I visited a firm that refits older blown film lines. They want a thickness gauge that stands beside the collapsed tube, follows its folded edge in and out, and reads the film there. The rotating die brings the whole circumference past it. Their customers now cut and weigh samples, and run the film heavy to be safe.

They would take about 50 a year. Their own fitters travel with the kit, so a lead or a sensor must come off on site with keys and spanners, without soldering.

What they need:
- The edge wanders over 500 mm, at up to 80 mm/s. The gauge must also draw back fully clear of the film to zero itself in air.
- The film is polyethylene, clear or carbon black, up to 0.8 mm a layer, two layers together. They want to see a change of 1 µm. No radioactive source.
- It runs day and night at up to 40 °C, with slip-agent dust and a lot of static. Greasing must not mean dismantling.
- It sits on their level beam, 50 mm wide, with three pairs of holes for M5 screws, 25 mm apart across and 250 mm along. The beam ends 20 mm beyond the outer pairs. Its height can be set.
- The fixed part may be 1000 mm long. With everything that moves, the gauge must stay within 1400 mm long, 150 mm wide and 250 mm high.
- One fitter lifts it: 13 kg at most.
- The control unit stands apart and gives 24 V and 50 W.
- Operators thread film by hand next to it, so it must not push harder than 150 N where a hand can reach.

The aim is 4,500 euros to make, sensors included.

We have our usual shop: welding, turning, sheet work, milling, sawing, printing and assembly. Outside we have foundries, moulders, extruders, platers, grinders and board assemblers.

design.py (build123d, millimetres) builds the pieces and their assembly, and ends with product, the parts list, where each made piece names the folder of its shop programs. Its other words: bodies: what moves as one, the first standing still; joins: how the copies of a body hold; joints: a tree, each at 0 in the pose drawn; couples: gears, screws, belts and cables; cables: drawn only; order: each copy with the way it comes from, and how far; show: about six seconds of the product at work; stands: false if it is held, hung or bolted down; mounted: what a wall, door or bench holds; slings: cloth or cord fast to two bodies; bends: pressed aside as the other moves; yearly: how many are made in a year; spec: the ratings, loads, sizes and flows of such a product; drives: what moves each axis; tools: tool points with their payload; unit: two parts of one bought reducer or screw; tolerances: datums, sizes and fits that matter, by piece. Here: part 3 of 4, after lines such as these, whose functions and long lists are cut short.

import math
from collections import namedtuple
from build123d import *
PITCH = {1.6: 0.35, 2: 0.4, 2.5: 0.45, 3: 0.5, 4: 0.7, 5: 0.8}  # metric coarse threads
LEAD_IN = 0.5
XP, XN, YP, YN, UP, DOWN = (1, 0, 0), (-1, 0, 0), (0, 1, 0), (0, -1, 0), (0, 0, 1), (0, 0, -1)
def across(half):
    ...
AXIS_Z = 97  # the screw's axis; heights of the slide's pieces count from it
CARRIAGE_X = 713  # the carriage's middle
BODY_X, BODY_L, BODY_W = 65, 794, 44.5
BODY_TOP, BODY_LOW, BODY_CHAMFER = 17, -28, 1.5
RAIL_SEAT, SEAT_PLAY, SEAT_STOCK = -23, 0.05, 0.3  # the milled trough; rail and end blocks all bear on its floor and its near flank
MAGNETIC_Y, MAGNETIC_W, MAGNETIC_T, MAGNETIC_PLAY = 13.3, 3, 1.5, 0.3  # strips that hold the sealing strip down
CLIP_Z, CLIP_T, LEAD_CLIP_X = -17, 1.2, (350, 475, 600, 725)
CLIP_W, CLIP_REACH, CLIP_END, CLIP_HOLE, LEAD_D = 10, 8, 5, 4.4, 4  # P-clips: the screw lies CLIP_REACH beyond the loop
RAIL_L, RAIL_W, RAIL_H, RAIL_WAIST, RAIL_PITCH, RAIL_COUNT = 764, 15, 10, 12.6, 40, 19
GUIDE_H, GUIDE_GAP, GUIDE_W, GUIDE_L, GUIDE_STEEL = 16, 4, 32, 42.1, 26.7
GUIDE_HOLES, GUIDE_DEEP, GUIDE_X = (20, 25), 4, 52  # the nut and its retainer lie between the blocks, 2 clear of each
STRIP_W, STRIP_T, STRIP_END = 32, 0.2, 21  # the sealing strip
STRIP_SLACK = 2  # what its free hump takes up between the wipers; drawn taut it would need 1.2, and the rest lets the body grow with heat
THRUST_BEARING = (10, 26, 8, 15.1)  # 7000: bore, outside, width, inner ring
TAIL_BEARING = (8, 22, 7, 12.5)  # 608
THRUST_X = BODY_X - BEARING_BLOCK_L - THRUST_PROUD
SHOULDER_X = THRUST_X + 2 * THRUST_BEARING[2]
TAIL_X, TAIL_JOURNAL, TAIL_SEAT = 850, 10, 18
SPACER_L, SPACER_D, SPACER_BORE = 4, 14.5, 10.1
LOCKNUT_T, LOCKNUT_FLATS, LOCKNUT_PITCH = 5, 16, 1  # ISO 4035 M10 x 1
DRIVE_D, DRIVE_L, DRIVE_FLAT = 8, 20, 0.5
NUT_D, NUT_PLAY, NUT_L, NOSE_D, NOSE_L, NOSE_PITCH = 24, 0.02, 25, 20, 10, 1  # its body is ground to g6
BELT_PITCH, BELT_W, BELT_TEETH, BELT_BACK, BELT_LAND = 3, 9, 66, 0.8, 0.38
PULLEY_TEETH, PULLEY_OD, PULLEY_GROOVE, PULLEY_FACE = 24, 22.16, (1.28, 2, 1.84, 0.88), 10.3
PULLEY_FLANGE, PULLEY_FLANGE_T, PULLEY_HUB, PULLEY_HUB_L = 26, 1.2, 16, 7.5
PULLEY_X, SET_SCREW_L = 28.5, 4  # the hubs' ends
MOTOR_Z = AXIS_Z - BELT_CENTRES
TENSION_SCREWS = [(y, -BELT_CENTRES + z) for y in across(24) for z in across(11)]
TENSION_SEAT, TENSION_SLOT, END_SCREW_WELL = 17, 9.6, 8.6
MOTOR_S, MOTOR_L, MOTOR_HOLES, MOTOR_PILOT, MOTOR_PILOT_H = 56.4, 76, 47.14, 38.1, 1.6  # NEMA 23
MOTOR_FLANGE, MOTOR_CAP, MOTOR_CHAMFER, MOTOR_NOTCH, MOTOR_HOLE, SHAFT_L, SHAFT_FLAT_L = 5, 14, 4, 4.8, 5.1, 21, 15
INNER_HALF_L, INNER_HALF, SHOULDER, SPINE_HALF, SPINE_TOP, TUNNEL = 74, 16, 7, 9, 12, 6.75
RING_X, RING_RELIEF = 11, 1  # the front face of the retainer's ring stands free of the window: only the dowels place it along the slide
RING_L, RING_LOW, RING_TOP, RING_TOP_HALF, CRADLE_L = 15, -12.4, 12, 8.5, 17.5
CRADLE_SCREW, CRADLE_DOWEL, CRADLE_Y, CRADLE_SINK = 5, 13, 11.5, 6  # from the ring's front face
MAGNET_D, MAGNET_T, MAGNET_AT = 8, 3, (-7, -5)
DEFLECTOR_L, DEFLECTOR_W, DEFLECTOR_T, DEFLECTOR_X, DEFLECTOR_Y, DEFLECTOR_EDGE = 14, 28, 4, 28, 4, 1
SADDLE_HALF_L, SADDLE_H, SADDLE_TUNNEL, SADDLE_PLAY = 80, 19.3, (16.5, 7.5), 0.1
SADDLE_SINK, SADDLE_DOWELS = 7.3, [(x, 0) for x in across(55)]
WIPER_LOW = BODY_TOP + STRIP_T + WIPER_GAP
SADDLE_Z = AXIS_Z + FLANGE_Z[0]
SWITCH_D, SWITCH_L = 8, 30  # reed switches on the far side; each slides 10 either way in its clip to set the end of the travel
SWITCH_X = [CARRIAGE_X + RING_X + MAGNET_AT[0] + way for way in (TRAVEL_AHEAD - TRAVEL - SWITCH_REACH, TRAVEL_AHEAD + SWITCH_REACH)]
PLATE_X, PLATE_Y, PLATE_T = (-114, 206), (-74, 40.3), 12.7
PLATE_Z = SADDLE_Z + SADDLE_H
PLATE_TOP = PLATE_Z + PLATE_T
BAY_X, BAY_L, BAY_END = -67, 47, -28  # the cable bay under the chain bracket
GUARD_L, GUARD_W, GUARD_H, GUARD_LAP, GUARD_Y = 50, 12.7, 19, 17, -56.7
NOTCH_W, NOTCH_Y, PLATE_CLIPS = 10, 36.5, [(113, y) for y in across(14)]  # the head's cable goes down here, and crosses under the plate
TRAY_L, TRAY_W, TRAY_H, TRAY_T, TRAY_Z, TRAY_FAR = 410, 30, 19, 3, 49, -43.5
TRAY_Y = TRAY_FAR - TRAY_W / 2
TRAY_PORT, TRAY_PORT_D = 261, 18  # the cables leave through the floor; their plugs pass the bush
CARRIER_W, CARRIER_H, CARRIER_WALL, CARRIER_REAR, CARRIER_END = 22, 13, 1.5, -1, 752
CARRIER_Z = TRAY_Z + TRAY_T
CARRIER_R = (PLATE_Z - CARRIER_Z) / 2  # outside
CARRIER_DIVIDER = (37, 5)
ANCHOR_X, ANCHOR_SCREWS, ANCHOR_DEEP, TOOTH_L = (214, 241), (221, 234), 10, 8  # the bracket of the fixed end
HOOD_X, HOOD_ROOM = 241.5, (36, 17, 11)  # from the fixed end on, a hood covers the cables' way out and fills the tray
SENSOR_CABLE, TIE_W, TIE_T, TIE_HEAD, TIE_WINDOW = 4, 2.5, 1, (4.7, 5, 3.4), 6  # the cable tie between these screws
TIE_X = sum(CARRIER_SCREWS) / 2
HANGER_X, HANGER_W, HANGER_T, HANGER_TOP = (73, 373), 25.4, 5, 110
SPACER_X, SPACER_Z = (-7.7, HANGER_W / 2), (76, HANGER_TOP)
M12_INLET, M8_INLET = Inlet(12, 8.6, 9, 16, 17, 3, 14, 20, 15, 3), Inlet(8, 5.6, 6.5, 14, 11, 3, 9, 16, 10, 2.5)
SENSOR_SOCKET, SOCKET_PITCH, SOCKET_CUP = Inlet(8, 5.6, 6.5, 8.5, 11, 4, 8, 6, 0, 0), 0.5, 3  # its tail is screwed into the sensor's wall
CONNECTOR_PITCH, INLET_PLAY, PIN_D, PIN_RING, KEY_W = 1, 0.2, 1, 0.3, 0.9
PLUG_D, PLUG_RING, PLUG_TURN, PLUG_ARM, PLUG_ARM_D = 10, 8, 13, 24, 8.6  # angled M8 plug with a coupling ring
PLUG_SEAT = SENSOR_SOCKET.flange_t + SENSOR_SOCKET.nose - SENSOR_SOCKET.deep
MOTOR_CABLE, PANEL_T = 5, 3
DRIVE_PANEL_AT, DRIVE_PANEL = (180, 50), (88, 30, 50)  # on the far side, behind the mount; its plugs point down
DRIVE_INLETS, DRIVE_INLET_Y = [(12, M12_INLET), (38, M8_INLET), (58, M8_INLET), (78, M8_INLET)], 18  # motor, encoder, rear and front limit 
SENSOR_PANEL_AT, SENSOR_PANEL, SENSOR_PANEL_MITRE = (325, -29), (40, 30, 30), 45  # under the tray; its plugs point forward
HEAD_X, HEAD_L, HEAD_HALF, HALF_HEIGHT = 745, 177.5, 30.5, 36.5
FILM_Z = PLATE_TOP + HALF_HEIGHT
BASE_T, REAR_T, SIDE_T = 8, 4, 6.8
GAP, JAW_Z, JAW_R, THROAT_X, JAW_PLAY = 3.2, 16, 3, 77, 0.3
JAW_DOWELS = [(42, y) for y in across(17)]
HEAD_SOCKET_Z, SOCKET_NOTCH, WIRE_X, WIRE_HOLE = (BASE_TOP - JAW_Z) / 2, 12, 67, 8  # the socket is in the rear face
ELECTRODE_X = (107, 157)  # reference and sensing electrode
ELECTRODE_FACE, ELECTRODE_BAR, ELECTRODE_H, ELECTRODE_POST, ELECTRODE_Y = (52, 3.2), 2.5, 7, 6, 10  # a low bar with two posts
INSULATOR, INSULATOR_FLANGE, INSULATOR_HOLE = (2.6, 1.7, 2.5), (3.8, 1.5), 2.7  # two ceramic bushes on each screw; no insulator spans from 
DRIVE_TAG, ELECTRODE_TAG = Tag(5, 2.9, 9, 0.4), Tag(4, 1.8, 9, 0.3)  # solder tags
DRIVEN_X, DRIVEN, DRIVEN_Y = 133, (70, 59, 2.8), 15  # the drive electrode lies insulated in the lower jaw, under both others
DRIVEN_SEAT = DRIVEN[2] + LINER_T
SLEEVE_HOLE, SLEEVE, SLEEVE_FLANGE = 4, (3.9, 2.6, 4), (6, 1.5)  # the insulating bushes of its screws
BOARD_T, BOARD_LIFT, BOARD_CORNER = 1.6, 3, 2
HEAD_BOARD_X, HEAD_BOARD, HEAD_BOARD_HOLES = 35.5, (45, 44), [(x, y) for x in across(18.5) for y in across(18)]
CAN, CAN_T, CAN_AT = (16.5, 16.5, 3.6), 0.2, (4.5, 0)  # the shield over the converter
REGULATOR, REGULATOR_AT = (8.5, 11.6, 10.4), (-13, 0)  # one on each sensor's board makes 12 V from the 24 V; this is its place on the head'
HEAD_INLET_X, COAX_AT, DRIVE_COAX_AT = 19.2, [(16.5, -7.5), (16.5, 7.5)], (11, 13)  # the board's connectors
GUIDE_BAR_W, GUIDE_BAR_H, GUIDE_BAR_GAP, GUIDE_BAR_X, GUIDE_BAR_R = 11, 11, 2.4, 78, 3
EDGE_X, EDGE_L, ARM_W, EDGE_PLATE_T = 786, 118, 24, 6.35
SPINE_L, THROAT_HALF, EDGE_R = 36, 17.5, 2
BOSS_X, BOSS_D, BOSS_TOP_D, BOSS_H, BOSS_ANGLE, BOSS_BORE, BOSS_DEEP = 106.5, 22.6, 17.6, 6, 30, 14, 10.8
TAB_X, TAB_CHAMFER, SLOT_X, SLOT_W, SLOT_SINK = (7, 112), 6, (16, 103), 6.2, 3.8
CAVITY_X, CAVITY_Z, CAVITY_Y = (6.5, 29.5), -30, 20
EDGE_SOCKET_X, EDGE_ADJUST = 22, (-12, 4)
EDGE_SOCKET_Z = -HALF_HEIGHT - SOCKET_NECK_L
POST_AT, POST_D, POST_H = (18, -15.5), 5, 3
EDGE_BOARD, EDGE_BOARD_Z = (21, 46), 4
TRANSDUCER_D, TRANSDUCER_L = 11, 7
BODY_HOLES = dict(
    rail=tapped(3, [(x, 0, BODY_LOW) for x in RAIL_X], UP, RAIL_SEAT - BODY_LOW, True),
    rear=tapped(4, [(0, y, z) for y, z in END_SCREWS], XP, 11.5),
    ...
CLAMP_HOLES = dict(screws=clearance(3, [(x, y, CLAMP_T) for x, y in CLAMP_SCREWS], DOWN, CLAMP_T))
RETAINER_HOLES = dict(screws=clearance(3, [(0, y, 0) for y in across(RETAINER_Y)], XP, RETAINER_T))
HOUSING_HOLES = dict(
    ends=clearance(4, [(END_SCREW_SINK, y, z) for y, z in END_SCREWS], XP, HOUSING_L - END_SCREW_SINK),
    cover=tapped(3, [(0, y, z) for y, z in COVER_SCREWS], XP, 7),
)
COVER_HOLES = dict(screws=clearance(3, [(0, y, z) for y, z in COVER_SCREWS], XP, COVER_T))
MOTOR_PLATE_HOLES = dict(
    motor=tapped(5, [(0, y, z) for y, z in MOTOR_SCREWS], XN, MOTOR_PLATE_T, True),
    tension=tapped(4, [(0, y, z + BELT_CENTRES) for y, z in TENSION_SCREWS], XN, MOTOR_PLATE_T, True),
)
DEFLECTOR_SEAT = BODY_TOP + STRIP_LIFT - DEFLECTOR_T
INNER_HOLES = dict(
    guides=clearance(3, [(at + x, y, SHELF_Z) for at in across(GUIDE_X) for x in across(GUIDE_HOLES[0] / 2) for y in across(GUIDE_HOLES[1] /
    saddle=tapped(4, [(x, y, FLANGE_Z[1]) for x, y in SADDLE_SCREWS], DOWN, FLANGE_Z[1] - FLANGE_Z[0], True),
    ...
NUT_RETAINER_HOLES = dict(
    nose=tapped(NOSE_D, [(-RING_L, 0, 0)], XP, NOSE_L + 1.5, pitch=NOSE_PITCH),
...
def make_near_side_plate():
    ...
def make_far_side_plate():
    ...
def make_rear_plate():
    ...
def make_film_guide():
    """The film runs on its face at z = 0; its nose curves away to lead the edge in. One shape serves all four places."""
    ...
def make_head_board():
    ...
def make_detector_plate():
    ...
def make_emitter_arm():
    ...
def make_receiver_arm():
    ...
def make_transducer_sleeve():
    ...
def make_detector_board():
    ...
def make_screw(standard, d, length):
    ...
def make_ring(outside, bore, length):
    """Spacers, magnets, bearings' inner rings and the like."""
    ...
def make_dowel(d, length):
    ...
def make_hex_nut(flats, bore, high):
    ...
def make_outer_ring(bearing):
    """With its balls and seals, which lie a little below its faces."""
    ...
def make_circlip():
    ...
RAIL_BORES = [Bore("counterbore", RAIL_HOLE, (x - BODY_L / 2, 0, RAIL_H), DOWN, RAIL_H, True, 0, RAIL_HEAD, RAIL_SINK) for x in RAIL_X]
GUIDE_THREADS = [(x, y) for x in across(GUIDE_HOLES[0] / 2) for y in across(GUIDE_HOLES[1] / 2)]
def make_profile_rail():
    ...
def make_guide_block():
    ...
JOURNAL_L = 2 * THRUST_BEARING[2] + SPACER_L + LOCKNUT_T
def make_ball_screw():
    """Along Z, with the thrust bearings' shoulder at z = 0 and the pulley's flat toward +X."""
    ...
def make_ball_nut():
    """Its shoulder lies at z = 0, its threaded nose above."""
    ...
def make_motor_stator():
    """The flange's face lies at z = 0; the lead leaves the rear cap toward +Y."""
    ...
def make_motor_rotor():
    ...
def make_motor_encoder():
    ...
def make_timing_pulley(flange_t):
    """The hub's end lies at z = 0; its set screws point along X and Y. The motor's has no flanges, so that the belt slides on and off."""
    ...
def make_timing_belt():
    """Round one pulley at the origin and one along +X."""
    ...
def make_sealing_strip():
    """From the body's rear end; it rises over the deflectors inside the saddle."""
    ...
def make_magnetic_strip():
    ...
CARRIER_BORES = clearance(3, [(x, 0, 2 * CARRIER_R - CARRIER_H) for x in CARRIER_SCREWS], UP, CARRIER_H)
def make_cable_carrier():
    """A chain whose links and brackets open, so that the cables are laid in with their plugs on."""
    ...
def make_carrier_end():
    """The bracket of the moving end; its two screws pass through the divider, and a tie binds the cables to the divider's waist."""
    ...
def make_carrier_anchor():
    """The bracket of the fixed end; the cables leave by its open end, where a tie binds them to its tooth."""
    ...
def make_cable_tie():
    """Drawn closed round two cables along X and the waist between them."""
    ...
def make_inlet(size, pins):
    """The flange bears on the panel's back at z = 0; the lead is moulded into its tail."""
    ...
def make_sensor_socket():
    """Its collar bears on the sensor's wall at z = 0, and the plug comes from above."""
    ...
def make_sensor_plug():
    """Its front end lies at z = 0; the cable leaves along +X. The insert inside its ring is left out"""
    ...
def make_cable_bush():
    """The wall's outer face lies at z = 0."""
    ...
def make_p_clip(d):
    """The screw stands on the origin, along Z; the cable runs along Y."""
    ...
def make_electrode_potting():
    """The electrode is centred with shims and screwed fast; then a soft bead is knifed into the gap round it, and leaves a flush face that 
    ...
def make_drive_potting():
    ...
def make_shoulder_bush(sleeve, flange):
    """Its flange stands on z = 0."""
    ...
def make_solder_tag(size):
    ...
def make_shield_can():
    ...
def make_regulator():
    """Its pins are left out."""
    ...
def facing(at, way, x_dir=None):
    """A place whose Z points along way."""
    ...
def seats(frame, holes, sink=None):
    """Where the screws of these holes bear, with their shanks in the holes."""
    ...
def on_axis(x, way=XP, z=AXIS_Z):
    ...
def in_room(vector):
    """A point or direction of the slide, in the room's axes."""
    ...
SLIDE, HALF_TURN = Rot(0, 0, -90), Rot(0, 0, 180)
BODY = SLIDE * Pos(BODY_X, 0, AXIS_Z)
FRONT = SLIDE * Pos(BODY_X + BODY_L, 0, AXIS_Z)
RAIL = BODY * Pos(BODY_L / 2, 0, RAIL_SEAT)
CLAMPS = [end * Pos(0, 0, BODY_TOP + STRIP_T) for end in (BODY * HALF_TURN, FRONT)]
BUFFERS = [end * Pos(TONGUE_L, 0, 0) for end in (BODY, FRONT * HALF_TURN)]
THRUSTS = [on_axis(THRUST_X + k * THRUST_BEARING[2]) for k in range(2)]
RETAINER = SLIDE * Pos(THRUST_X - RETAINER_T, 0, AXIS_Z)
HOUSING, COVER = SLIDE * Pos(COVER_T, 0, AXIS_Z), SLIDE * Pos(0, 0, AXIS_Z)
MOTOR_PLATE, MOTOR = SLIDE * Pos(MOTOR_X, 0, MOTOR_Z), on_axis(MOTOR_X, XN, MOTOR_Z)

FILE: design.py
PULLEYS = [on_axis(PULLEY_X, XN, z) for z in (AXIS_Z, MOTOR_Z)]
BELT = SLIDE * facing((PULLEY_X - PULLEY_HUB_L - PULLEY_FLANGE_T - PULLEY_FACE / 2, 0, AXIS_Z), XP, DOWN)
CARRIAGE = SLIDE * Pos(CARRIAGE_X, 0, AXIS_Z)
NUT_RETAINER = CARRIAGE * Pos(RING_X, 0, 0)
DEFLECTORS = [CARRIAGE * Pos(x, 0, DEFLECTOR_SEAT) for x in across(DEFLECTOR_X)]
SADDLE, PLATE = SLIDE * Pos(CARRIAGE_X, 0, SADDLE_Z), SLIDE * Pos(CARRIAGE_X, 0, PLATE_Z)
WIPERS = [CARRIAGE * turn * Pos(SADDLE_HALF_L, 0, WIPER_LOW) for turn in (HALF_TURN, Pos())]
BRACKET, GUARD = PLATE * Pos(BAY_X, PLATE_Y[0], PLATE_T), PLATE * Pos(PLATE_X[0], GUARD_Y, 0)
TRAY, CARRIER = SLIDE * Pos(0, TRAY_Y, TRAY_Z), SLIDE * Pos(0, TRAY_Y, CARRIER_Z)
HANGERS = [SLIDE * Pos(x, TRAY_FAR, TRAY_Z) * HALF_TURN for x in HANGER_X]
SPACERS = [SLIDE * Pos(x, TRAY_FAR + HANGER_T, SPACER_Z[0]) for x in HANGER_X]
TIES = [CARRIER * Pos(TIE_X, 0, 2 * CARRIER_R - CARRIER_H / 2), CARRIER * Pos(ANCHOR_X[1] + TIE_WINDOW / 2, 0, CARRIER_H / 2)]
FAR_PANEL, NEAR_PANEL = SLIDE * Pos(DRIVE_PANEL_AT[0], BODY_W / 2, DRIVE_PANEL_AT[1]), SLIDE * facing((*SENSOR_PANEL_AT, TRAY_Z), DOWN, YN)
INLETS = seats(FAR_PANEL, DRIVE_PANEL_HOLES["inlets"], PANEL_T) + seats(NEAR_PANEL, SENSOR_PANEL_HOLES["inlets"], PANEL_T)
INLET_NUTS = [place * Pos(0, 0, PANEL_T) for place in INLETS]
SWITCH_Y = BODY_W / 2 + CLIP_T + SWITCH_D / 2
SWITCHES = [SLIDE * facing((x - SWITCH_L / 2, SWITCH_Y, AXIS_Z + MAGNET_AT[1]), XP) for x in SWITCH_X]
SWITCH_CLIPS = [SLIDE * facing((x, BODY_W / 2, AXIS_Z + CLIP_Z), YP, DOWN) for x in SWITCH_X]
LEAD_CLIPS = [SLIDE * facing((x, BODY_W / 2, AXIS_Z + CLIP_Z), YP, UP) for x in LEAD_CLIP_X]
CABLE_CLIPS = [PLATE * facing((x, y, 0), DOWN, XP) for x, y in PLATE_CLIPS]
HEAD, BASE = SLIDE * Pos(HEAD_X, 0, FILM_Z), SLIDE * Pos(HEAD_X, 0, PLATE_TOP)
SIDES = {way: HEAD * Pos(0, way * HEAD_HALF, 0) for way in (-1, 1)}
INNER_INSULATORS = seats(HEAD, UPPER_JAW_HOLES["insulators"])
OUTER_INSULATORS = [HEAD * Pos(*hole.at[:2], JAW_Z) for hole in UPPER_JAW_HOLES["insulators"]]
INSULATOR_TOPS = [place * Pos(0, 0, INSULATOR_FLANGE[1]) for place in OUTER_INSULATORS]
DRIVEN_FACE = HEAD * Pos(DRIVEN_X, 0, -GAP / 2)
BUSHES = [HEAD * facing(hole.at, DOWN, XP) for hole in LOWER_JAW_HOLES["driven"]]
HEAD_PCB = HEAD * Pos(HEAD_BOARD_X, 0, JAW_Z + BOARD_LIFT)
GUIDE_BARS = [(HEAD * Pos(GUIDE_BAR_X, way * (HEAD_HALF + GUIDE_BAR_W / 2), 0) * Rot(turn, 0, 0) * Pos(0, 0, -GUIDE_BAR_GAP / 2), side)
              for way, turn, side in ((-1, 0, "near"), (-1, 180, "far"), (1, 0, "far"), (1, 180, "near"))]
EDGE = SLIDE * Pos(EDGE_X, PLATE_Y[0], FILM_Z)
EDGE_PCB = EDGE * facing((POST_AT[0], CAVITY_Y - POST_H, EDGE_BOARD_Z), YN, XP)
REGULATORS = [HEAD_PCB * Pos(*REGULATOR_AT, BOARD_T), EDGE_PCB * Pos(0, 0, BOARD_T)]
BOSSES = [EDGE * facing((BOSS_X, ARM_W / 2, way * (THROAT_HALF - BOSS_H + BOSS_DEEP)), (0, 0, -way)) for way in (-1, 1)]
SENSOR_SOCKETS = [HEAD * facing((REAR_T, 0, HEAD_SOCKET_Z), XN, YP), EDGE * facing((EDGE_SOCKET_X, ARM_W / 2, EDGE_SOCKET_Z), DOWN, XP)]
PLUGS = [place * Pos(0, 0, PLUG_SEAT) for place in SENSOR_SOCKETS]
DOWELS = dict(cradle=(3, 10), plate=(4, 10), jaw=(4, 16), guide=(3, 10))  # ISO 2338
BOARD_SPACER = (5, 3.2)

Washers = namedtuple("Washers", "bought size places")  # size: outside, bore, thickness
WASHERS = {
    "Tension washer": Washers("ISO7089 M4", (9, 4.3, 0.8), [HOUSING * facing((TENSION_SEAT, y, z), XN) for y, z in TENSION_SCREWS]),
    "Clip washer": Washers("ISO7089 M4", (9, 4.3, 0.8), [place * Pos(0, 0, 2 * CLIP_T) for place in SWITCH_CLIPS + LEAD_CLIPS]),
    "Cable clip washer": Washers("ISO7089 M4", (9, 4.3, 0.8), [place * Pos(0, 0, 2 * CLIP_T) for place in CABLE_CLIPS]),
    "Earth washer": Washers("ISO7089 M4", (9, 4.3, 0.8), seats(BODY, BODY_HOLES["earth"])),
    "Carrier washer": Washers("ISO7089 M3", (7, 3.2, 0.5), seats(CARRIER, CARRIER_BORES)),
    "Detector washer": Washers("small washer ISO 7092 M3", (6, 3.2, 0.5), seats(PLATE, PLATE_HOLES["detector"], SLOT_SINK - EDGE_PLATE_T)),
    "Electrode washer": Washers("NYLON M2.5", (6, 2.7, 0.5), [BUSHES[0] * Pos(0, 0, SLEEVE_FLANGE[1])]),
    "Insulator washer": Washers("washer ISO 7089 M1.6", (4, 1.7, 0.3), INSULATOR_TOPS[::2]),
}
DRIVE_TAG_AT = BUSHES[1] * Pos(0, 0, SLEEVE_FLANGE[1])
ELECTRODE_TAGS = [place * turn for place, turn in zip(INSULATOR_TOPS[1::2], (HALF_TURN, Pos()))]


def on_washers(name):
    return [place * Pos(0, 0, WASHERS[name].size[2]) for place in WASHERS[name].places]


def on_tags(washer, tags, size):
    """One screw of each electrode bears on a washer, the other on its tag."""
    return [seat for plain, tag in zip(on_washers(washer), tags) for seat in (plain, tag * Pos(0, 0, size.t))]


CAP, BUTTON, SUNK, GRUB = "ISO4762", "ISO7380", "ISO10642", "ISO4026"
Screws = namedtuple("Screws", "standard d length places")
SCREWS = {
    "Rail screw, thread lock": Screws(CAP, 3, 10, seats(RAIL, RAIL_BORES)),
    "Housing screw": Screws(CAP, 4, 50, seats(HOUSING, HOUSING_HOLES["ends"])),
    "Key screw, thread lock": Screws(CAP, 4, 12, seats(BODY, BODY_HOLES["keys"])),
    "Grease plug": Screws(BUTTON, 4, 5, seats(BODY, BODY_HOLES["grease"])),
    "Strip clamp screw": Screws(BUTTON, 3, 6, [seat for place in CLAMPS for seat in seats(place, CLAMP_HOLES["screws"])]),
    "Retainer screw, thread lock": Screws(CAP, 3, 10, seats(RETAINER, RETAINER_HOLES["screws"])),
    "Cover screw": Screws(BUTTON, 3, 8, seats(COVER, COVER_HOLES["screws"])),
    "Motor screw, thread lock": Screws(CAP, 5, 12, seats(MOTOR_PLATE, MOTOR_PLATE_HOLES["motor"], -MOTOR_FLANGE)),
    "Tension screw": Screws(CAP, 4, 14, on_washers("Tension washer")),
    "Pulley set screw, thread lock": Screws(GRUB, 4, SET_SCREW_L, [place * facing((x * (DRIVE_D / 2 - DRIVE_FLAT + SET_SCREW_L), y * (DRIVE_D / 2 + SET_SCREW_L), PULLEY_HUB_L / 2), (x, y, 0))
                                                                  for place in PULLEYS for x, y in ((1, 0), (0, 1))]),
    "Guide block screw, thread lock": Screws(CAP, 3, 8, seats(CARRIAGE, INNER_HOLES["guides"])),

    "Nut retainer screw, thread lock": Screws(CAP, 3, 12, seats(NUT_RETAINER, NUT_RETAINER_HOLES["screws"])),
    "Deflector screw, thread lock": Screws(SUNK, 3, 8, [seat for place in DEFLECTORS for seat in seats(place, DEFLECTOR_HOLES["screws"])]),
    "Saddle screw": Screws(CAP, 4, 10, seats(SADDLE, SADDLE_HOLES["screws"])),
    "Wiper screw, thread lock": Screws(CAP, 3, 8, [seat for place in WIPERS for seat in seats(place, WIPER_HOLES["screws"])]),
    "Plate screw": Screws(SUNK, 4, 20, seats(PLATE, PLATE_HOLES["saddle"])),
    "Bracket screw": Screws(BUTTON, 2.5, 8, seats(BRACKET, BRACKET_HOLES["screws"])),
    "Guard screw": Screws(CAP, 2.5, 8, seats(PLATE, PLATE_HOLES["guard"])),
    "Spacer screw": Screws(CAP, 3, 12, [seat for place in SPACERS for seat in seats(place, SPACER_HOLES["body"])]),
    "Hanger screw": Screws(SUNK, 4, 16, [seat for place in HANGERS for seat in seats(place, HANGER_HOLES["web"])]),
    "Tray screw": Screws(SUNK, 3, 6, seats(TRAY, TRAY_HOLES["hangers"])),
    "Anchor screw": Screws(BUTTON, 3, 12, seats(TRAY, TRAY_HOLES["anchor"])),
    "Hood screw": Screws(BUTTON, 3, 12, seats(NEAR_PANEL, SENSOR_PANEL_HOLES["screws"]) + seats(TRAY, TRAY_HOLES["hood"][-1:])),
    "Carrier screw, thread lock": Screws(BUTTON, 3, 20, on_washers("Carrier washer")),
    "Panel screw": Screws(BUTTON, 4, 8, seats(FAR_PANEL, DRIVE_PANEL_HOLES["screws"])),
    "Earth screw": Screws(BUTTON, 4, 8, on_washers("Earth washer")),
    "Clip screw": Screws(BUTTON, 4, 8, on_washers("Clip washer")),
    "Cable clip screw": Screws(BUTTON, 4, 8, on_washers("Cable clip washer")),
    "Head screw": Screws(CAP, 4, 20, seats(PLATE, PLATE_HOLES["head"])),
    "Base screw": Screws(SUNK, 3, 25, seats(BASE, BASE_HOLES["jaw"])),
    "Jaw screw": Screws(CAP, 4, 20, seats(HEAD, UPPER_JAW_HOLES["jaw"])),
    "Drive electrode screw": Screws(CAP, 2.5, 16, on_tags("Electrode washer", [DRIVE_TAG_AT], DRIVE_TAG)),
    "Electrode screw": Screws(CAP, 1.6, 12, on_tags("Insulator washer", ELECTRODE_TAGS, ELECTRODE_TAG)),
    "Head board screw": Screws(CAP, 3, 10, seats(HEAD_PCB, HEAD_BOARD_BORES["screws"])),
    "Side screw": Screws(CAP, 3, 8, [seat for way, place in SIDES.items() for seat in seats(place, SIDE_HOLES[way]["screws"])]),
    "Roof screw": Screws(CAP, 3, 8, seats(SIDES[1], SIDE_HOLES[1]["roof"])),
    "Rear screw": Screws(BUTTON, 3, 8, seats(HEAD, REAR_HOLES["screws"])),
    "Film guide screw": Screws(CAP, 3, 14, [seat for place, side in GUIDE_BARS for seat in seats(place, GUIDE_BAR_HOLES[side])]),
    "Arm screw": Screws(CAP, 2, 8, seats(EDGE, EDGE_PLATE_HOLES["screws"])),
    "Detector board screw": Screws(CAP, 2, 8, seats(EDGE_PCB, EDGE_BOARD_BORES["screws"])),
    "Detector screw": Screws(CAP, 3, 10, on_washers("Detector washer")),
}

if __name__ == "__main__":
    screw = {name: make_screw(*row[:3]) for name, row in SCREWS.items()}
    washer = {name: make_ring(*row.size) for name, row in WASHERS.items()}
    clamp, buffer, deflector, wiper = make_strip_clamp(), make_buffer(), make_strip_deflector(), make_strip_wiper()
    hanger, spacer, electrode, guide, sleeve = make_hanger(), make_hanger_spacer(), make_electrode(), make_film_guide(), make_transducer_sleeve()
    magnetic, guide_block, switch, switch_clip = make_magnetic_strip(), make_guide_block(), make_ring(SWITCH_D, 0, SWITCH_L), make_p_clip(SWITCH_D)
    thrust_inner, thrust_outer = make_ring(THRUST_BEARING[3], THRUST_BEARING[0], THRUST_BEARING[2]), make_outer_ring(THRUST_BEARING)
    sensor_socket, plug, tie, lead_clip = make_sensor_socket(), make_sensor_plug(), make_cable_tie(), make_p_clip(LEAD_D)
    limit_inlet, sensor_inlet, inlet_nut = make_inlet(M8_INLET, 3), make_inlet(M8_INLET, 4), make_hex_nut(M8_INLET.nut, M8_INLET.thread, M8_INLET.nut_t)
    potting, bush = make_electrode_potting(), make_shoulder_bush(SLEEVE, SLEEVE_FLANGE)
    insulator, tag = make_shoulder_bush(INSULATOR, INSULATOR_FLANGE), make_solder_tag(ELECTRODE_TAG)
    transducer, board_spacer, regulator = make_ring(TRANSDUCER_D, 0, TRANSDUCER_L), make_ring(*BOARD_SPACER, BOARD_LIFT), make_regulator()
    dowel = {name: Pos(0, 0, -size[1] / 2) * make_dowel(*size) for name, size in DOWELS.items()}
    assembly = Compound(children=[
        BODY * make_slide_body(),  # Slide body-1
        BODY * make_bearing_block(),  # Bearing block-1
        FRONT * make_front_block(),  # Front block-1
        *[place * clamp for place in CLAMPS],  # Strip clamp
        *[place * buffer for place in BUFFERS],  # Buffer
        *[BODY * Pos(0, y, BODY_TOP - MAGNETIC_T) * magnetic for y in across(MAGNETIC_Y)],  # Magnetic strip
        BODY * Pos(0, 0, BODY_TOP) * make_sealing_strip(),  # Sealing strip-1
        RAIL * make_profile_rail(),  # Profile rail-1
        *[CARRIAGE * Pos(x, 0, RAIL_SEAT) * guide_block for x in across(GUIDE_X)],  # Guide block
        on_axis(SHOULDER_X) * make_ball_screw(),  # Ball screw-1
        on_axis(CARRIAGE_X + RING_X - RING_L) * make_ball_nut(),  # Ball nut, thread lock-1
        *[place * thrust_inner for place in THRUSTS],  # Thrust bearing inner ring
        *[place * thrust_outer for place in THRUSTS],  # Thrust bearing outer ring
        on_axis(TAIL_X) * make_ring(TAIL_BEARING[3], TAIL_BEARING[0], TAIL_BEARING[2]),  # Tail bearing inner ring-1
        on_axis(TAIL_X) * make_outer_ring(TAIL_BEARING),  # Tail bearing outer ring-1
        on_axis(TAIL_X + TAIL_BEARING[2]) * make_circlip(),  # Circlip-1
        on_axis(THRUST_X - SPACER_L) * make_bearing_spacer(),  # Bearing spacer-1
        on_axis(THRUST_X - SPACER_L - LOCKNUT_T) * make_hex_nut(LOCKNUT_FLATS, THRUST_BEARING[0], LOCKNUT_T),  # Lock nut, thread lock-1
        RETAINER * make_bearing_retainer(),  # Bearing retainer-1
        HOUSING * make_belt_housing(),  # Belt housing-1
        COVER * make_belt_cover(),  # Belt cover-1
        MOTOR_PLATE * make_motor_plate(),  # Motor plate-1
        MOTOR * make_motor_stator(),  # Motor-1
        MOTOR * make_motor_rotor(),  # Motor rotor-1
        MOTOR * Pos(0, 0, -MOTOR_L) * make_motor_encoder(),  # Motor encoder-1
        PULLEYS[0] * make_timing_pulley(PULLEY_FLANGE_T),  # Timing pulley-1
        PULLEYS[1] * make_timing_pulley(0),  # Motor pulley-1
        BELT * make_timing_belt(),  # Timing belt-1
        CARRIAGE * make_inner_carriage(),  # Inner carriage-1
        NUT_RETAINER * make_nut_retainer(),  # Nut retainer-1
        *[NUT_RETAINER * Pos(CRADLE_DOWEL, y, 0) * dowel["cradle"] for y in across(CRADLE_Y)],  # Nut retainer dowel
        NUT_RETAINER * facing((MAGNET_AT[0], INNER_HALF, MAGNET_AT[1]), YN) * make_ring(MAGNET_D, 0, MAGNET_T),  # Switch magnet-1
        *[place * deflector for place in DEFLECTORS],  # Strip deflector
        SADDLE * make_saddle(),  # Saddle-1
        *[place * wiper for place in WIPERS],  # Strip wiper
        *[PLATE * Pos(x, y, 0) * dowel["plate"] for x, y in SADDLE_DOWELS],  # Plate dowel
        PLATE * make_carriage_plate(),  # Carriage plate-1
        BRACKET * make_chain_bracket(),  # Chain bracket-1
        GUARD * make_chain_guard(),  # Chain guard-1
        *[place * spacer for place in SPACERS],  # Hanger spacer
        *[place * hanger for place in HANGERS],  # Hanger
        TRAY * make_tray(),  # Tray-1
        TRAY * facing(TRAY_HOLES["port"][0].at, DOWN, XP) * make_cable_bush(),  # Cable bush-1
        CARRIER * make_cable_carrier(),  # Cable carrier-1
        CARRIER * make_carrier_end(),  # Carrier end-1
        CARRIER * make_carrier_anchor(),  # Carrier anchor-1
        *[place * tie for place in TIES],  # Cable tie
        CARRIER * Pos(HOOD_X, 0, 0) * make_cable_hood(),  # Cable hood-1
        FAR_PANEL * make_drive_panel(),  # Drive panel-1
        NEAR_PANEL * make_sensor_panel(),  # Sensor panel-1
        INLETS[0] * make_inlet(M12_INLET, 4),  # Motor inlet-1
        INLETS[1] * make_inlet(M8_INLET, 6),  # Encoder inlet-1
        *[place * limit_inlet for place in INLETS[2:4]],  # Limit inlet
        *[place * sensor_inlet for place in INLETS[4:]],  # Sensor inlet
        INLET_NUTS[0] * make_hex_nut(M12_INLET.nut, M12_INLET.thread, M12_INLET.nut_t),  # Motor inlet nut-1
        *[place * inlet_nut for place in INLET_NUTS[1:]],  # Inlet nut
        *[place * switch for place in SWITCHES],  # Limit switch
        *[place * switch_clip for place in SWITCH_CLIPS],  # Switch clip
        *[place * lead_clip for place in LEAD_CLIPS],  # Lead clip
        *[place * lead_clip for place in CABLE_CLIPS],  # Cable clip
        BASE * make_head_base(),  # Head base-1
        HEAD * make_lower_housing(),  # Lower housing-1
        HEAD * make_upper_housing(),  # Upper housing-1
        HEAD * make_lower_jaw(),  # Lower jaw-1
        HEAD * make_upper_jaw(),  # Upper jaw-1
        HEAD * make_jaw_spacer(),  # Jaw spacer-1
        *[HEAD * Pos(x, y, 0) * dowel["jaw"] for x, y in JAW_DOWELS],  # Jaw dowel
        DRIVEN_FACE * make_drive_electrode(),  # Drive electrode-1
        DRIVEN_FACE * Pos(0, 0, -DRIVEN_SEAT) * make_electrode_liner(),  # Electrode liner-1
        DRIVEN_FACE * make_drive_potting(),  # Drive potting-1
        *[place * bush for place in BUSHES],  # Insulating bush
        *[HEAD * Pos(x, 0, GAP / 2) * electrode for x in ELECTRODE_X],  # Electrode
        *[HEAD * Pos(x, 0, GAP / 2) * potting for x in ELECTRODE_X],  # Electrode potting
        *[place * insulator for place in INNER_INSULATORS + OUTER_INSULATORS],  # Insulator
        *[place * tag for place in ELECTRODE_TAGS],  # Electrode tag
        DRIVE_TAG_AT * make_solder_tag(DRIVE_TAG),  # Solder tag-1
        *[HEAD_PCB * Pos(x, y, -BOARD_LIFT) * board_spacer for x, y in HEAD_BOARD_HOLES],  # Board spacer
        HEAD_PCB * make_head_board(),  # Head board-1
        HEAD_PCB * Pos(*CAN_AT, BOARD_T) * make_shield_can(),  # Shield can-1
        *[place * regulator for place in REGULATORS],  # Regulator
        SIDES[-1] * make_near_side_plate(),  # Near side plate-1
        SIDES[1] * make_far_side_plate(),  # Far side plate-1
        HEAD * make_rear_plate(),  # Rear plate-1
        *[place * guide for place, side in GUIDE_BARS],  # Film guide
        *[place * dowel["guide"] for place in seats(HEAD, LOWER_JAW_HOLES["pins"] + UPPER_JAW_HOLES["pins"])],  # Guide dowel
        EDGE * make_detector_plate(),  # Detector plate-1
        EDGE * make_emitter_arm(),  # Emitter arm-1
        EDGE * make_receiver_arm(),  # Receiver arm-1
        *[place * sleeve for place in BOSSES],  # Transducer sleeve
        *[place * Pos(0, 0, LEAD_IN) * transducer for place in BOSSES],  # Ultrasonic transducer
        EDGE_PCB * make_detector_board(),  # Detector board-1
        *[place * sensor_socket for place in SENSOR_SOCKETS],  # Sensor socket
        *[place * plug for place in PLUGS],  # Sensor plug
        *[place * washer["Tension washer"] for place in WASHERS["Tension washer"].places],  # Tension washer
        *[place * washer["Clip washer"] for place in WASHERS["Clip washer"].places],  # Clip washer
        *[place * washer["Cable clip washer"] for place in WASHERS["Cable clip washer"].places],  # Cable clip washer
        *[place * washer["Earth washer"] for place in WASHERS["Earth washer"].places],  # Earth washer
        *[place * washer["Carrier washer"] for place in WASHERS["Carrier washer"].places],  # Carrier washer
        *[place * washer["Detector washer"] for place in WASHERS["Detector washer"].places],  # Detector washer
        *[place * washer["Electrode washer"] for place in WASHERS["Electrode washer"].places],  # Electrode washer
        *[place * washer["Insulator washer"] for place in WASHERS["Insulator washer"].places],  # Insulator washer
        *[place * screw["Rail screw, thread lock"] for place in SCREWS["Rail screw, thread lock"].places],  # Rail screw, thread lock
        *[place * screw["Housing screw"] for place in SCREWS["Housing screw"].places],  # Housing screw
        *[place * screw["Key screw, thread lock"] for place in SCREWS["Key screw, thread lock"].places],  # Key screw, thread lock
        *[place * screw["Grease plug"] for place in SCREWS["Grease plug"].places],  # Grease plug
        *[place * screw["Strip clamp screw"] for place in SCREWS["Strip clamp screw"].places],  # Strip clamp screw
        *[place * screw["Retainer screw, thread lock"] for place in SCREWS["Retainer screw, thread lock"].places],  # Retainer screw, thread lock
        *[place * screw["Cover screw"] for place in SCREWS["Cover screw"].places],  # Cover screw
        *[place * screw["Motor screw, thread lock"] for place in SCREWS["Motor screw, thread lock"].places],  # Motor screw, thread lock
        *[place * screw["Tension screw"] for place in SCREWS["Tension screw"].places],  # Tension screw
        *[place * screw["Pulley set screw, thread lock"] for place in SCREWS["Pulley set screw, thread lock"].places],  # Pulley set screw, thread lock
        *[place * screw["Guide block screw, thread lock"] for place in SCREWS["Guide block screw, thread lock"].places],  # Guide block screw, thread lock
        *[place * screw["Nut retainer screw, thread lock"] for place in SCREWS["Nut retainer screw, thread lock"].places],  # Nut retainer screw, thread lock
        *[place * screw["Deflector screw, thread lock"] for place in SCREWS["Deflector screw, thread lock"].places],  # Deflector screw, thread lock
        *[place * screw["Saddle screw"] for place in SCREWS["Saddle screw"].places],  # Saddle screw
        *[place * screw["Wiper screw, thread lock"] for place in SCREWS["Wiper screw, thread lock"].places],  # Wiper screw, thread lock
        *[place * screw["Plate screw"] for place in SCREWS["Plate screw"].places],  # Plate screw
        *[place * screw["Bracket screw"] for place in SCREWS["Bracket screw"].places],  # Bracket screw
        *[place * screw["Guard screw"] for place in SCREWS["Guard screw"].places],  # Guard screw
        *[place * screw["Spacer screw"] for place in SCREWS["Spacer screw"].places],  # Spacer screw
        *[place * screw["Hanger screw"] for place in SCREWS["Hanger screw"].places],  # Hanger screw
        *[place * screw["Tray screw"] for place in SCREWS["Tray screw"].places],  # Tray screw
        *[place * screw["Anchor screw"] for place in SCREWS["Anchor screw"].places],  # Anchor screw
        *[place * screw["Hood screw"] for place in SCREWS["Hood screw"].places],  # Hood screw
        *[place * screw["Carrier screw, thread lock"] for place in SCREWS["Carrier screw, thread lock"].places],  # Carrier screw, thread lock
        *[place * screw["Panel screw"] for place in SCREWS["Panel screw"].places],  # Panel screw
        *[place * screw["Earth screw"] for place in SCREWS["Earth screw"].places],  # Earth screw
        *[place * screw["Clip screw"] for place in SCREWS["Clip screw"].places],  # Clip screw
        *[place * screw["Cable clip screw"] for place in SCREWS["Cable clip screw"].places],  # Cable clip screw
        *[place * screw["Head screw"] for place in SCREWS["Head screw"].places],  # Head screw
        *[place * screw["Base screw"] for place in SCREWS["Base screw"].places],  # Base screw
        *[place * screw["Jaw screw"] for place in SCREWS["Jaw screw"].places],  # Jaw screw
        *[place * screw["Drive electrode screw"] for place in SCREWS["Drive electrode screw"].places],  # Drive electrode screw
        *[place * screw["Electrode screw"] for place in SCREWS["Electrode screw"].places],  # Electrode screw
        *[place * screw["Head board screw"] for place in SCREWS["Head board screw"].places],  # Head board screw
        *[place * screw["Side screw"] for place in SCREWS["Side screw"].places],  # Side screw
        *[place * screw["Roof screw"] for place in SCREWS["Roof screw"].places],  # Roof screw
        *[place * screw["Rear screw"] for place in SCREWS["Rear screw"].places],  # Rear screw
        *[place * screw["Film guide screw"] for place in SCREWS["Film guide screw"].places],  # Film guide screw
        *[place * screw["Arm screw"] for place in SCREWS["Arm screw"].places],  # Arm screw
        *[place * screw["Detector board screw"] for place in SCREWS["Detector board screw"].places],  # Detector board screw
        *[place * screw["Detector screw"] for place in SCREWS["Detector screw"].places],  # Detector screw
    ])


# ---- The product
ALUMINIUM, EXTRUDED, SHEET, STAINLESS, ACETAL = "aluminium 6061-T6", "aluminium 6063-T6", "aluminium 5052-H32", "stainless steel 304", "acetal (POM)"
DARK, LIGHT, BLUE = "#5e5e5b anodised aluminium", "#c8c5b7 anodised aluminium", "#0808d7 anodised aluminium"
YELLOW, GOLD, BLACK = "#d5d582 anodised aluminium", "#c89628 anodised aluminium", "#0c0c0c nickel"
MADE = {
    "Slide body": (EXTRUDED, DARK), "Bearing block": (ALUMINIUM, DARK), "Front block": (ALUMINIUM, DARK), "Strip clamp": (ALUMINIUM, DARK),
    "Buffer": ("rubber NBR", "black rubber"), "Bearing spacer": ("stainless steel 303", "stainless steel"), "Bearing retainer": (STAINLESS, "stainless steel"),
    "Belt housing": (ALUMINIUM, DARK), "Belt cover": (SHEET, DARK), "Motor plate": (ALUMINIUM, DARK),
    "Inner carriage": (ALUMINIUM, DARK), "Nut retainer": (ALUMINIUM, LIGHT), "Saddle": (ALUMINIUM, DARK),
    "Strip deflector": (ACETAL, "white plastic"), "Strip wiper": (ACETAL, "black plastic"),
    "Carriage plate": (ALUMINIUM, LIGHT), "Chain bracket": (SHEET, LIGHT), "Chain guard": (ALUMINIUM, LIGHT),
    "Hanger spacer": (ALUMINIUM, LIGHT), "Hanger": (EXTRUDED, LIGHT), "Tray": (EXTRUDED, LIGHT), "Drive panel": (EXTRUDED, DARK), "Sensor panel": (EXTRUDED, LIGHT),
    "Head base": (ALUMINIUM, LIGHT), "Lower housing": (ALUMINIUM, BLUE), "Upper housing": (ALUMINIUM, BLUE), "Lower jaw": (ALUMINIUM, LIGHT), "Upper jaw": (ALUMINIUM, LIGHT),
    "Jaw spacer": (ALUMINIUM, LIGHT), "Drive electrode": (STAINLESS, "stainless steel"), "Electrode": ("brass C360", "nickel"),
    "Near side plate": (ALUMINIUM, BLUE), "Far side plate": (ALUMINIUM, BLUE), "Cable hood": (ALUMINIUM, LIGHT), "Rear plate": (SHEET, LIGHT), "Film guide": (ALUMINIUM, BLACK),
    "Detector plate": (ALUMINIUM, LIGHT), "Emitter arm": (ALUMINIUM, GOLD), "Receiver arm": (ALUMINIUM, YELLOW), "Transducer sleeve": ("silicone", "black rubber"),
    "Head board": ("FR4", "green plastic"), "Detector board": ("FR4", "green plastic"), "Electrode liner": ("PET", "white plastic"),
}


def bought(name, material, finish, grams, *threads, **more):
    return {"bought": name, "material": material, "finish": finish, "grams": grams, **({"threads": list(threads)} if threads else {}), **more}


def thread(male, d, pitch, start, end):
    return {"male": male, "d": d, "pitch": pitch, "from": list(start), "to": list(end)}


def inlet(size, pins, amps, grams, more=""):
    return bought(f"M{size.thread} panel plug, {pins} pins, {amps} A, rear mount{more}, moulded on its lead", "brass", "nickel", grams,
                  thread(True, size.thread, CONNECTOR_PITCH, (0, 0, 0), (0, 0, size.nose)))


def panel_nut(size, grams):
    return bought(f"panel nut M{size.thread} x {CONNECTOR_PITCH}", "brass", "nickel", grams, thread(False, size.thread, CONNECTOR_PITCH, (0, 0, 0), (0, 0, size.nut_t)))


BALL_SCREW = f"rolled ball screw 12 x 10 C7 with screw-in nut M20 x 1, body {NUT_D} g6, ends machined"
PROFILE_RAIL = f"miniature profile rail 15 x {RAIL_L} with two blocks, class H, greased from the side"
STEPPER = "stepper motor NEMA 23, 76 long, 1.9 N m, 2.8 A, with encoder 1000 lines"
DRAG_CHAIN = f"cable drag chain {CARRIER_W} x {CARRIER_H}, bend radius 35, links that open, with end brackets"
THRUST = "angular contact ball bearing 7000 2RS, 10 x 26 x 8, matched back to back"
PULLEY = f"timing pulley HTD 3M, {PULLEY_TEETH} teeth, bore {DRIVE_D}"
PULLEY_THREADS = [thread(False, 4, PITCH[4], (x * PULLEY_HUB / 2, y * PULLEY_HUB / 2, PULLEY_HUB_L / 2), (x * DRIVE_D / 2, y * DRIVE_D / 2, PULLEY_HUB_L / 2)) for x, y in ((1, 0), (0, 1))]
BOUGHT = {
    "Profile rail": bought(PROFILE_RAIL, "steel", "steel", 809),
    "Guide block": bought(PROFILE_RAIL, "steel", "steel", 59, *[thread(False, 3, PITCH[3], (x, y, GUIDE_H), (x, y, GUIDE_H - GUIDE_DEEP)) for x, y in GUIDE_THREADS]),
    "Ball screw": bought(BALL_SCREW, "steel", "steel", 720, thread(True, THRUST_BEARING[0], LOCKNUT_PITCH, (0, 0, -JOURNAL_L), (0, 0, -2 * THRUST_BEARING[2] - 1))),
    "Ball nut, thread lock": bought(BALL_SCREW, "steel", "steel", 80, thread(True, NOSE_D, NOSE_PITCH, (0, 0, 0), (0, 0, NOSE_L))),
    "Thrust bearing inner ring": bought(THRUST, "steel", "steel", 6), "Thrust bearing outer ring": bought(THRUST, "steel", "steel", 14),
    "Tail bearing inner ring": {"bought": "BEARING 608"}, "Tail bearing outer ring": {"bought": "BEARING 608"},
    "Circlip": bought("external circlip DIN 471 8 x 0.8", "spring steel", "blackened steel", 0.2, flexible=True),
    "Lock nut, thread lock": {"bought": f"ISO4035 M{THRUST_BEARING[0]}x{LOCKNUT_PITCH}"},
    "Motor": bought(STEPPER, "steel", "#4c4c4a paint", 760), "Motor rotor": bought(STEPPER, "steel", "steel", 270), "Motor encoder": bought(STEPPER, "aluminium", "#6a6a66 paint", 20),
    "Timing pulley": bought(PULLEY, "aluminium", "aluminium", 14, *PULLEY_THREADS), "Motor pulley": bought(PULLEY + ", without flanges", "aluminium", "aluminium", 13, *PULLEY_THREADS),
    "Timing belt": bought(f"timing belt HTD {BELT_TEETH * BELT_PITCH}-3M-{BELT_W}", "rubber", "black rubber", 4),
    "Sealing strip": bought(f"slide sealing strip {STRIP_W} x {STRIP_T} x {BODY_L + 2 * STRIP_END + STRIP_SLACK}, magnetic stainless steel, punched", "stainless spring steel", "#585856 blackened stainless steel", 42, flexible=True),
    "Magnetic strip": bought(f"magnetic rubber strip {MAGNETIC_W} x {MAGNETIC_T}", "rubber", "black rubber", 13),
    "Switch magnet": {"bought": f"MAGNET {MAGNET_D}x{MAGNET_T}"},
    "Limit switch": bought(f"reed limit switch, barrel {SWITCH_D} x {SWITCH_L}, normally closed, 1.5 mT, 30 V 0.25 A, with lead", "PBT", "black plastic", 3),
    "Cable carrier": bought(DRAG_CHAIN, "PA6", "#c8c5b7 plastic", 115),
    "Carrier anchor": bought(DRAG_CHAIN, "PA6", "#c8c5b7 plastic", 6, *[thread(False, 3, PITCH[3], (x, 0, 0), (x, 0, ANCHOR_DEEP)) for x in ANCHOR_SCREWS]),
    "Carrier end": bought(DRAG_CHAIN, "PA6", "#c8c5b7 plastic", 7),
    "Cable tie": bought("cable tie 2.5 x 100, nylon, 80 N", "PA6", "black plastic", 0.3, flexible=True),
    "Cable bush": bought(f"nylon snap-in cable bush for a hole of {TRAY_PORT_D} in a wall of {TRAY_T}", "PA6", "black plastic", 0.3),
    "Motor inlet": inlet(M12_INLET, 4, 4, 16, ", shielded"), "Encoder inlet": inlet(M8_INLET, 6, 1.5, 7, ", shielded"),  # leads of different voltages have plugs that don't fit each other
    "Limit inlet": inlet(M8_INLET, 3, 3, 7), "Sensor inlet": inlet(M8_INLET, 4, 3, 7, ", shielded"),
    "Motor inlet nut": panel_nut(M12_INLET, 2), "Inlet nut": panel_nut(M8_INLET, 0.8),
    "Sensor socket": bought(f"M8 device plug, 4 pins, shielded, for a tapped hole M8 x {SOCKET_PITCH}, with an insert that can be turned", "brass", "nickel", 5,
                            thread(True, SENSOR_SOCKET.tail_d, SOCKET_PITCH, (0, 0, 0), (0, 0, -SENSOR_SOCKET.tail)),
                            thread(True, SENSOR_SOCKET.thread, CONNECTOR_PITCH, (0, 0, SENSOR_SOCKET.flange_t), (0, 0, SENSOR_SOCKET.flange_t + SENSOR_SOCKET.nose))),
    "Sensor plug": bought("M8 angled cable socket, 4 pins, shielded, with coupling ring, moulded on its cable", "TPU", "black plastic", 5,
                          thread(False, SENSOR_SOCKET.thread, CONNECTOR_PITCH, (0, 0, 0), (0, 0, SENSOR_SOCKET.deep))),
    **{name: bought(f"nylon P-clip {LEAD_D}", "PA6", "black plastic", 0.6) for name in ("Lead clip", "Cable clip")},
    "Switch clip": bought(f"nylon P-clip {SWITCH_D}", "PA6", "black plastic", 0.8),
    "Insulator": bought("alumina shoulder bush M1.6, flange {} x {} ground to 0.01".format(*INSULATOR_FLANGE), "alumina ceramic", "white ceramic", 0.1),
    "Insulating bush": bought("insulating shoulder bush M2.5, PPS", "PPS-GF40", "black plastic", 0.1),
    **{name: bought("polyurethane potting compound, 60 Shore A", "polyurethane", "black plastic", grams) for name, grams in (("Electrode potting", 0.1), ("Drive potting", 1))},
    "Solder tag": bought("solder tag M2.5", "brass", "tin", 0.1), "Electrode tag": bought("solder tag M1.6", "brass", "tin", 0.06),

    "Board spacer": bought(f"spacer sleeve M3 x {BOARD_LIFT}", "brass", "nickel", 0.3),
    "Shield can": bought("board shield can 16.5 x 16.5 x 3.6", "steel", "tin", 0.8),
    "Regulator": bought("switching regulator module, 24 V to 12 V, 0.5 A, three pins", "PBT", "black plastic", 2),
    "Ultrasonic transducer": bought(f"ultrasonic transducer 200 kHz, {TRANSDUCER_D} x {TRANSDUCER_L}", "aluminium", "#5a4a20 plastic", 1.5),
    **{f"{name} dowel": {"bought": "ISO2338 {}x{}".format(*DOWELS[key])} for name, key in (("Nut retainer", "cradle"), ("Plate", "plate"), ("Jaw", "jaw"), ("Guide", "guide"))},
    **{name: {"bought": row.bought} for name, row in WASHERS.items()},
    **{name: bought(WASHERS[name].bought, "stainless steel", "stainless steel", grams) for name, grams in (("Detector washer", 0.1), ("Insulator washer", 0.02))},
    **{name: {"bought": f"{row.standard} M{row.d}x{row.length}", "finish": "blackened steel" if name in ("Strip clamp screw", "Arm screw") else "stainless steel"} for name, row in SCREWS.items()},
}


def copies(name, *numbers):
    """Copies by number; all of them, if it is a screw and none is given."""
    return [f"{name}-{n}" for n in numbers or (range(1, len(SCREWS[name].places) + 1) if name in SCREWS else (1,))]


def put(names, way=None, travel=30):
    return {"put": names, **({"from": in_room(way), "travel": travel} if way else {})}


def drive(name, *numbers):
    """The steps that drive these screws, one for each direction."""
    ways = {}
    for copy in copies(name, *numbers):
        way = Plane(SLIDE.inverse() * SCREWS[name].places[int(copy.rsplit("-")[-1]) - 1]).z_dir
        ways.setdefault(tuple(round(v) for v in way), []).append(copy)
    return [put(names, way, SCREWS[name].length + 10) for way, names in ways.items()]


def washers(name, way):
    return put(copies(name, *range(1, len(WASHERS[name].places) + 1)), way)


def group(name, steps, way, travel):
    return [{"group": name, "steps": steps}, put(["@" + name], way, travel)]


def pair(name):
    return copies(name, 1, 2)


def arm_steps(arm, n, way):
    return [put(copies(arm)), put(copies("Transducer sleeve", n), way), put(copies("Ultrasonic transducer", n), way)]


CORE_STEPS = [
    put(["Ball screw-1", "Ball nut, thread lock-1"]),
    *group("nut retainer", [put(copies("Nut retainer")), put(copies("Switch magnet"), YP), put(pair("Nut retainer dowel"), UP)], XP, 200),
    put(copies("Inner carriage"), UP, 40), *drive("Nut retainer screw, thread lock"),
    put(pair("Guide block"), DOWN), *drive("Guide block screw, thread lock"),
    put(["Tail bearing inner ring-1", "Tail bearing outer ring-1"], XP), put(copies("Circlip"), XP),
]
MOTOR_STEPS = [
    put(["Motor-1", "Motor rotor-1", "Motor encoder-1"]), put(copies("Motor pulley"), XN), *drive("Pulley set screw, thread lock", 3, 4),
    put(copies("Motor plate"), XN, 40), *drive("Motor screw, thread lock"),
]
GUIDE_DOWELS = {"Lower jaw-1": copies("Guide dowel", 1, 2, 3, 4), "Upper jaw-1": copies("Guide dowel", 5, 6, 7, 8)}  # the far pair first


def jaw_steps(jaw):
    return [put([jaw]), put(GUIDE_DOWELS[jaw][:2], YP), put(GUIDE_DOWELS[jaw][2:], YN)]


UPPER_JAW_STEPS = [
    *jaw_steps("Upper jaw-1"), put(copies("Insulator", 1, 2, 3, 4), DOWN), put(pair("Electrode"), DOWN), put(copies("Insulator", 5, 6, 7, 8), UP),
    put(pair("Electrode tag"), UP), washers("Insulator washer", UP), *drive("Electrode screw"),
    {"put": pair("Electrode potting"), "in_place": "poured"},
]
HEAD_STEPS = [
    *jaw_steps("Lower jaw-1"), put(copies("Electrode liner"), UP), put(copies("Drive electrode"), UP), put(pair("Insulating bush"), DOWN),
    put(copies("Solder tag"), DOWN), washers("Electrode washer", DOWN), *drive("Drive electrode screw"), {"put": copies("Drive potting"), "in_place": "poured"},
    put(pair("Jaw dowel"), UP), put(copies("Jaw spacer"), UP), *group("upper jaw", UPPER_JAW_STEPS, UP, 30), *drive("Jaw screw"),
    put(copies("Board spacer", 1, 2, 3, 4), UP), *group("head board", [put(copies("Head board")), put(copies("Shield can"), UP), put(copies("Regulator", 1), UP)], UP, 30), *drive("Head board screw"),
    *group("lower housing", [put(copies("Lower housing")), put(copies("Sensor socket", 1), XN)], DOWN, 30), put(copies("Head base"), DOWN), *drive("Base screw"),
    put(copies("Near side plate"), YN), put(copies("Far side plate"), YP), *drive("Side screw"),
    put(copies("Film guide", 1, 2), YN), put(copies("Film guide", 3, 4), YP), *drive("Film guide screw"),
    put(copies("Upper housing"), UP), *drive("Roof screw"), put(copies("Rear plate"), XN), *drive("Rear screw"),
]
DETECTOR_STEPS = [
    *arm_steps("Emitter arm", 1, UP), put(copies("Sensor socket", 2), DOWN), *group("receiver", arm_steps("Receiver arm", 2, DOWN), UP, 30),
    *group("detector board", [put(copies("Detector board")), put(copies("Regulator", 2), YN)], YN, 30), *drive("Detector board screw"), put(copies("Detector plate"), YN), *drive("Arm screw"),
]
PLATE_STEPS = [
    put(copies("Carriage plate")), put(copies("Chain guard"), UP), *drive("Guard screw"), put(copies("Chain bracket"), UP), *drive("Bracket screw"),
    put(pair("Cable clip"), DOWN), washers("Cable clip washer", DOWN), *drive("Cable clip screw"),
]
ORDER = [
    put(copies("Slide body")), put(pair("Magnetic strip"), UP), put(copies("Profile rail"), XN, BODY_L), *drive("Rail screw, thread lock"),
    *group("core", CORE_STEPS, XN, BODY_L + 20),
    *group("bearing block", [put(copies("Bearing block")), put(copies("Buffer", 1), XP)], XN, 90), *drive("Key screw, thread lock", 1, 3),
    *[put([f"Thrust bearing inner ring-{n}", f"Thrust bearing outer ring-{n}"], XN, 60) for n in (2, 1)],
    put(copies("Bearing spacer"), XN, 40), put(copies("Lock nut, thread lock"), XN), put(copies("Bearing retainer"), XN, 40), *drive("Retainer screw, thread lock"),
    put(copies("Timing pulley", 1), XN), *drive("Pulley set screw, thread lock", 1, 2), put(copies("Belt housing"), XN, 50), *drive("Housing screw"),
    *group("motor", MOTOR_STEPS, XP, 40), {"put": copies("Timing belt"), "in_place": "wound"},  # endless: hooked over the flanged pulley and slid onto the other
    washers("Tension washer", XN), *drive("Tension screw"), put(copies("Belt cover"), XN), *drive("Cover screw"),
    *group("front block", [put(copies("Front block")), put(copies("Buffer", 2), XN)], XP, 40), *drive("Key screw, thread lock", 2, 4), *drive("Grease plug"),
    put(pair("Strip deflector"), UP), *drive("Deflector screw, thread lock"), put(copies("Sealing strip"), UP),
    put(copies("Saddle"), UP), *drive("Saddle screw"), put(pair("Strip wiper"), UP), *drive("Wiper screw, thread lock"),
    # The carriage is run from end to end over the loose strip, so that the hump draws in its slack; only then are the ends clamped, without a pull.
    put(pair("Strip clamp"), UP), *drive("Strip clamp screw"), put(pair("Plate dowel"), UP),
    put(pair("Switch clip") + copies("Lead clip", 1, 2, 3, 4), YP), put(pair("Limit switch"), XP), washers("Clip washer", YP), *drive("Clip screw"),
    put(copies("Drive panel"), YP), *drive("Panel screw"), washers("Earth washer", YP), *drive("Earth screw"),
    put(["Motor inlet-1", "Encoder inlet-1", *pair("Limit inlet")], UP, 20), put(["Motor inlet nut-1", *copies("Inlet nut", 1, 2, 3)], DOWN),
    put(pair("Hanger spacer"), YN), *drive("Spacer screw"), put(pair("Hanger"), YN), *drive("Hanger screw"), put(copies("Tray"), YN, 40), *drive("Tray screw"),
    put(copies("Cable bush"), DOWN), *group("carriage plate", PLATE_STEPS, UP, 30), *drive("Plate screw"),
    *group("head", HEAD_STEPS, UP, 30), *drive("Head screw"), put(copies("Sensor plug", 1), XN),
    *group("detector", DETECTOR_STEPS, UP, 40), washers("Detector washer", YN), *drive("Detector screw"), put(copies("Sensor plug", 2), DOWN),
    put(["Cable carrier-1", "Carrier end-1", "Carrier anchor-1"], XN, CARRIER_END + 10), *drive("Anchor screw"), washers("Carrier washer", DOWN), *drive("Carrier screw, thread lock"),
    {"put": pair("Cable tie"), "in_place": "tied"}, put(copies("Cable hood"), UP, 20), put(copies("Sensor panel"), DOWN), *drive("Hood screw"),
    put(pair("Sensor inlet"), XN), put(copies("Inlet nut", 4, 5), XP, 20),
]


def placed(steps):
    """All copies that these steps put."""
    return [name for step in steps for name in (placed(step["steps"]) if "group" in step else step["put"]) if name[0] != "@"]


ON_CARRIAGE = [
    "Ball nut, thread lock-1", "Nut retainer-1", "Switch magnet-1", "Inner carriage-1", "Saddle-1", "Carrier end-1", "Cable tie-1",
    *[copy for name in ("Sensor plug", "Guide block", "Nut retainer dowel", "Strip deflector", "Strip wiper", "Plate dowel", "Detector washer", "Carrier washer") for copy in pair(name)],
    *[copy for name in ("Guide block screw, thread lock", "Nut retainer screw, thread lock", "Deflector screw, thread lock", "Saddle screw", "Wiper screw, thread lock",
                        "Plate screw", "Head screw", "Detector screw", "Carrier screw, thread lock") for copy in copies(name)],
    *placed(PLATE_STEPS), *placed(HEAD_STEPS), *placed(DETECTOR_STEPS),
]
ON_SCREW = ["Ball screw-1", *pair("Thrust bearing inner ring"), "Tail bearing inner ring-1", "Circlip-1", "Bearing spacer-1", "Lock nut, thread lock-1", "Timing pulley-1",
            *pair("Pulley set screw, thread lock")]
ON_ROTOR = ["Motor rotor-1", "Motor pulley-1", *copies("Pulley set screw, thread lock", 3, 4)]


# ---- Cables
def cable(d, points, finish="black rubber"):
    return {"d": d, "finish": finish, "through": [[body, in_room(at), in_room(way)] for body, at, way in points]}


def on(body, *points):
    return [(body, at, way) for at, way in points]


def through_clips(clips, way):
    """A lead's place in the loops of these clips."""
    loops = [(SLIDE.inverse() * clip * Pos(-CLIP_REACH - LEAD_D / 2, 0, CLIP_T + LEAD_D / 2)).position for clip in clips]
    return [(tuple(loop + Vector(way) * end), way) for loop in loops for end in across(CLIP_W / 2)]


def into_inlet(n, size=M8_INLET):
    """Where a lead enters the tail of its plug."""
    place = SLIDE.inverse() * INLETS[n]
    return tuple((place * Pos(0, 0, -size.flange_t - size.tail)).position), tuple(Plane(place).z_dir)


def over_inlet(n, size, r, side=0):
    """The top of the arch by which a lead comes down to its plug; it comes from behind if r is positive."""
    (x, y, z), way = into_inlet(n, size)
    return (x - r, y + side, z + abs(r)), (math.copysign(1, r), -side / abs(r), 0)


SOCKET_CUPS, PLUG_AXIS = SENSOR_SOCKET.tail + SOCKET_CUP, PLUG_SEAT + PLUG_TURN
HEAD_PLUG_X, HEAD_PLUG_Z, WIRES_X = HEAD_X + REAR_T - PLUG_AXIS, FILM_Z + HEAD_SOCKET_Z, HEAD_X + WIRE_X
EDGE_PLUG_X, EDGE_Y, EDGE_PLUG_Z = EDGE_X + EDGE_SOCKET_X, PLATE_Y[0] + ARM_W / 2, FILM_Z + EDGE_SOCKET_Z - PLUG_AXIS
LOOP_X, LOOP_R = EDGE_PLUG_X + PLUG_ARM + 8, 14  # the detector's cable leaves forward and turns back in a free loop under the plate, which rolls as the detector is set
UNDER_PLATE, INLET_Y = PLATE_Z - 8, BODY_W / 2 + DRIVE_INLET_Y
SENSOR_BEND, MOTOR_BEND, LANE = NOTCH_Y - PLUG_ARM, 3 * MOTOR_CABLE, (CARRIER_DIVIDER[1] + SENSOR_CABLE) / 2  # the sensors' cables lie side by side in the carrier
COAX, COAX_Z, TAG_Z = 1.1, FILM_Z + JAW_Z + 5, FILM_Z + JAW_Z + INSULATOR_FLANGE[1] + 0.7
COAX_TURN, COAX_BEND = 118, (ELECTRODE_Y - COAX_AT[0][1]) / 2  # the reference's lead turns back here, and so is as long as the other
CORE, CORES = 0.8, [(-1.2, -1.2, -1.5, "brown plastic"), (-1.2, 1.2, -0.5, "blue plastic"), (1.2, 1.2, 0.5, "black plastic"), (1.2, -1.2, 1.5, "white plastic")]  # cup, pin
HEAD_PCB_TOP, EDGE_PCB_TOP = FILM_Z + JAW_Z + BOARD_LIFT + BOARD_T, PLATE_Y[0] + CAVITY_Y - POST_H - BOARD_T
EDGE_PCB_X, EDGE_PCB_Z = EDGE_X + POST_AT[0], FILM_Z + EDGE_BOARD_Z
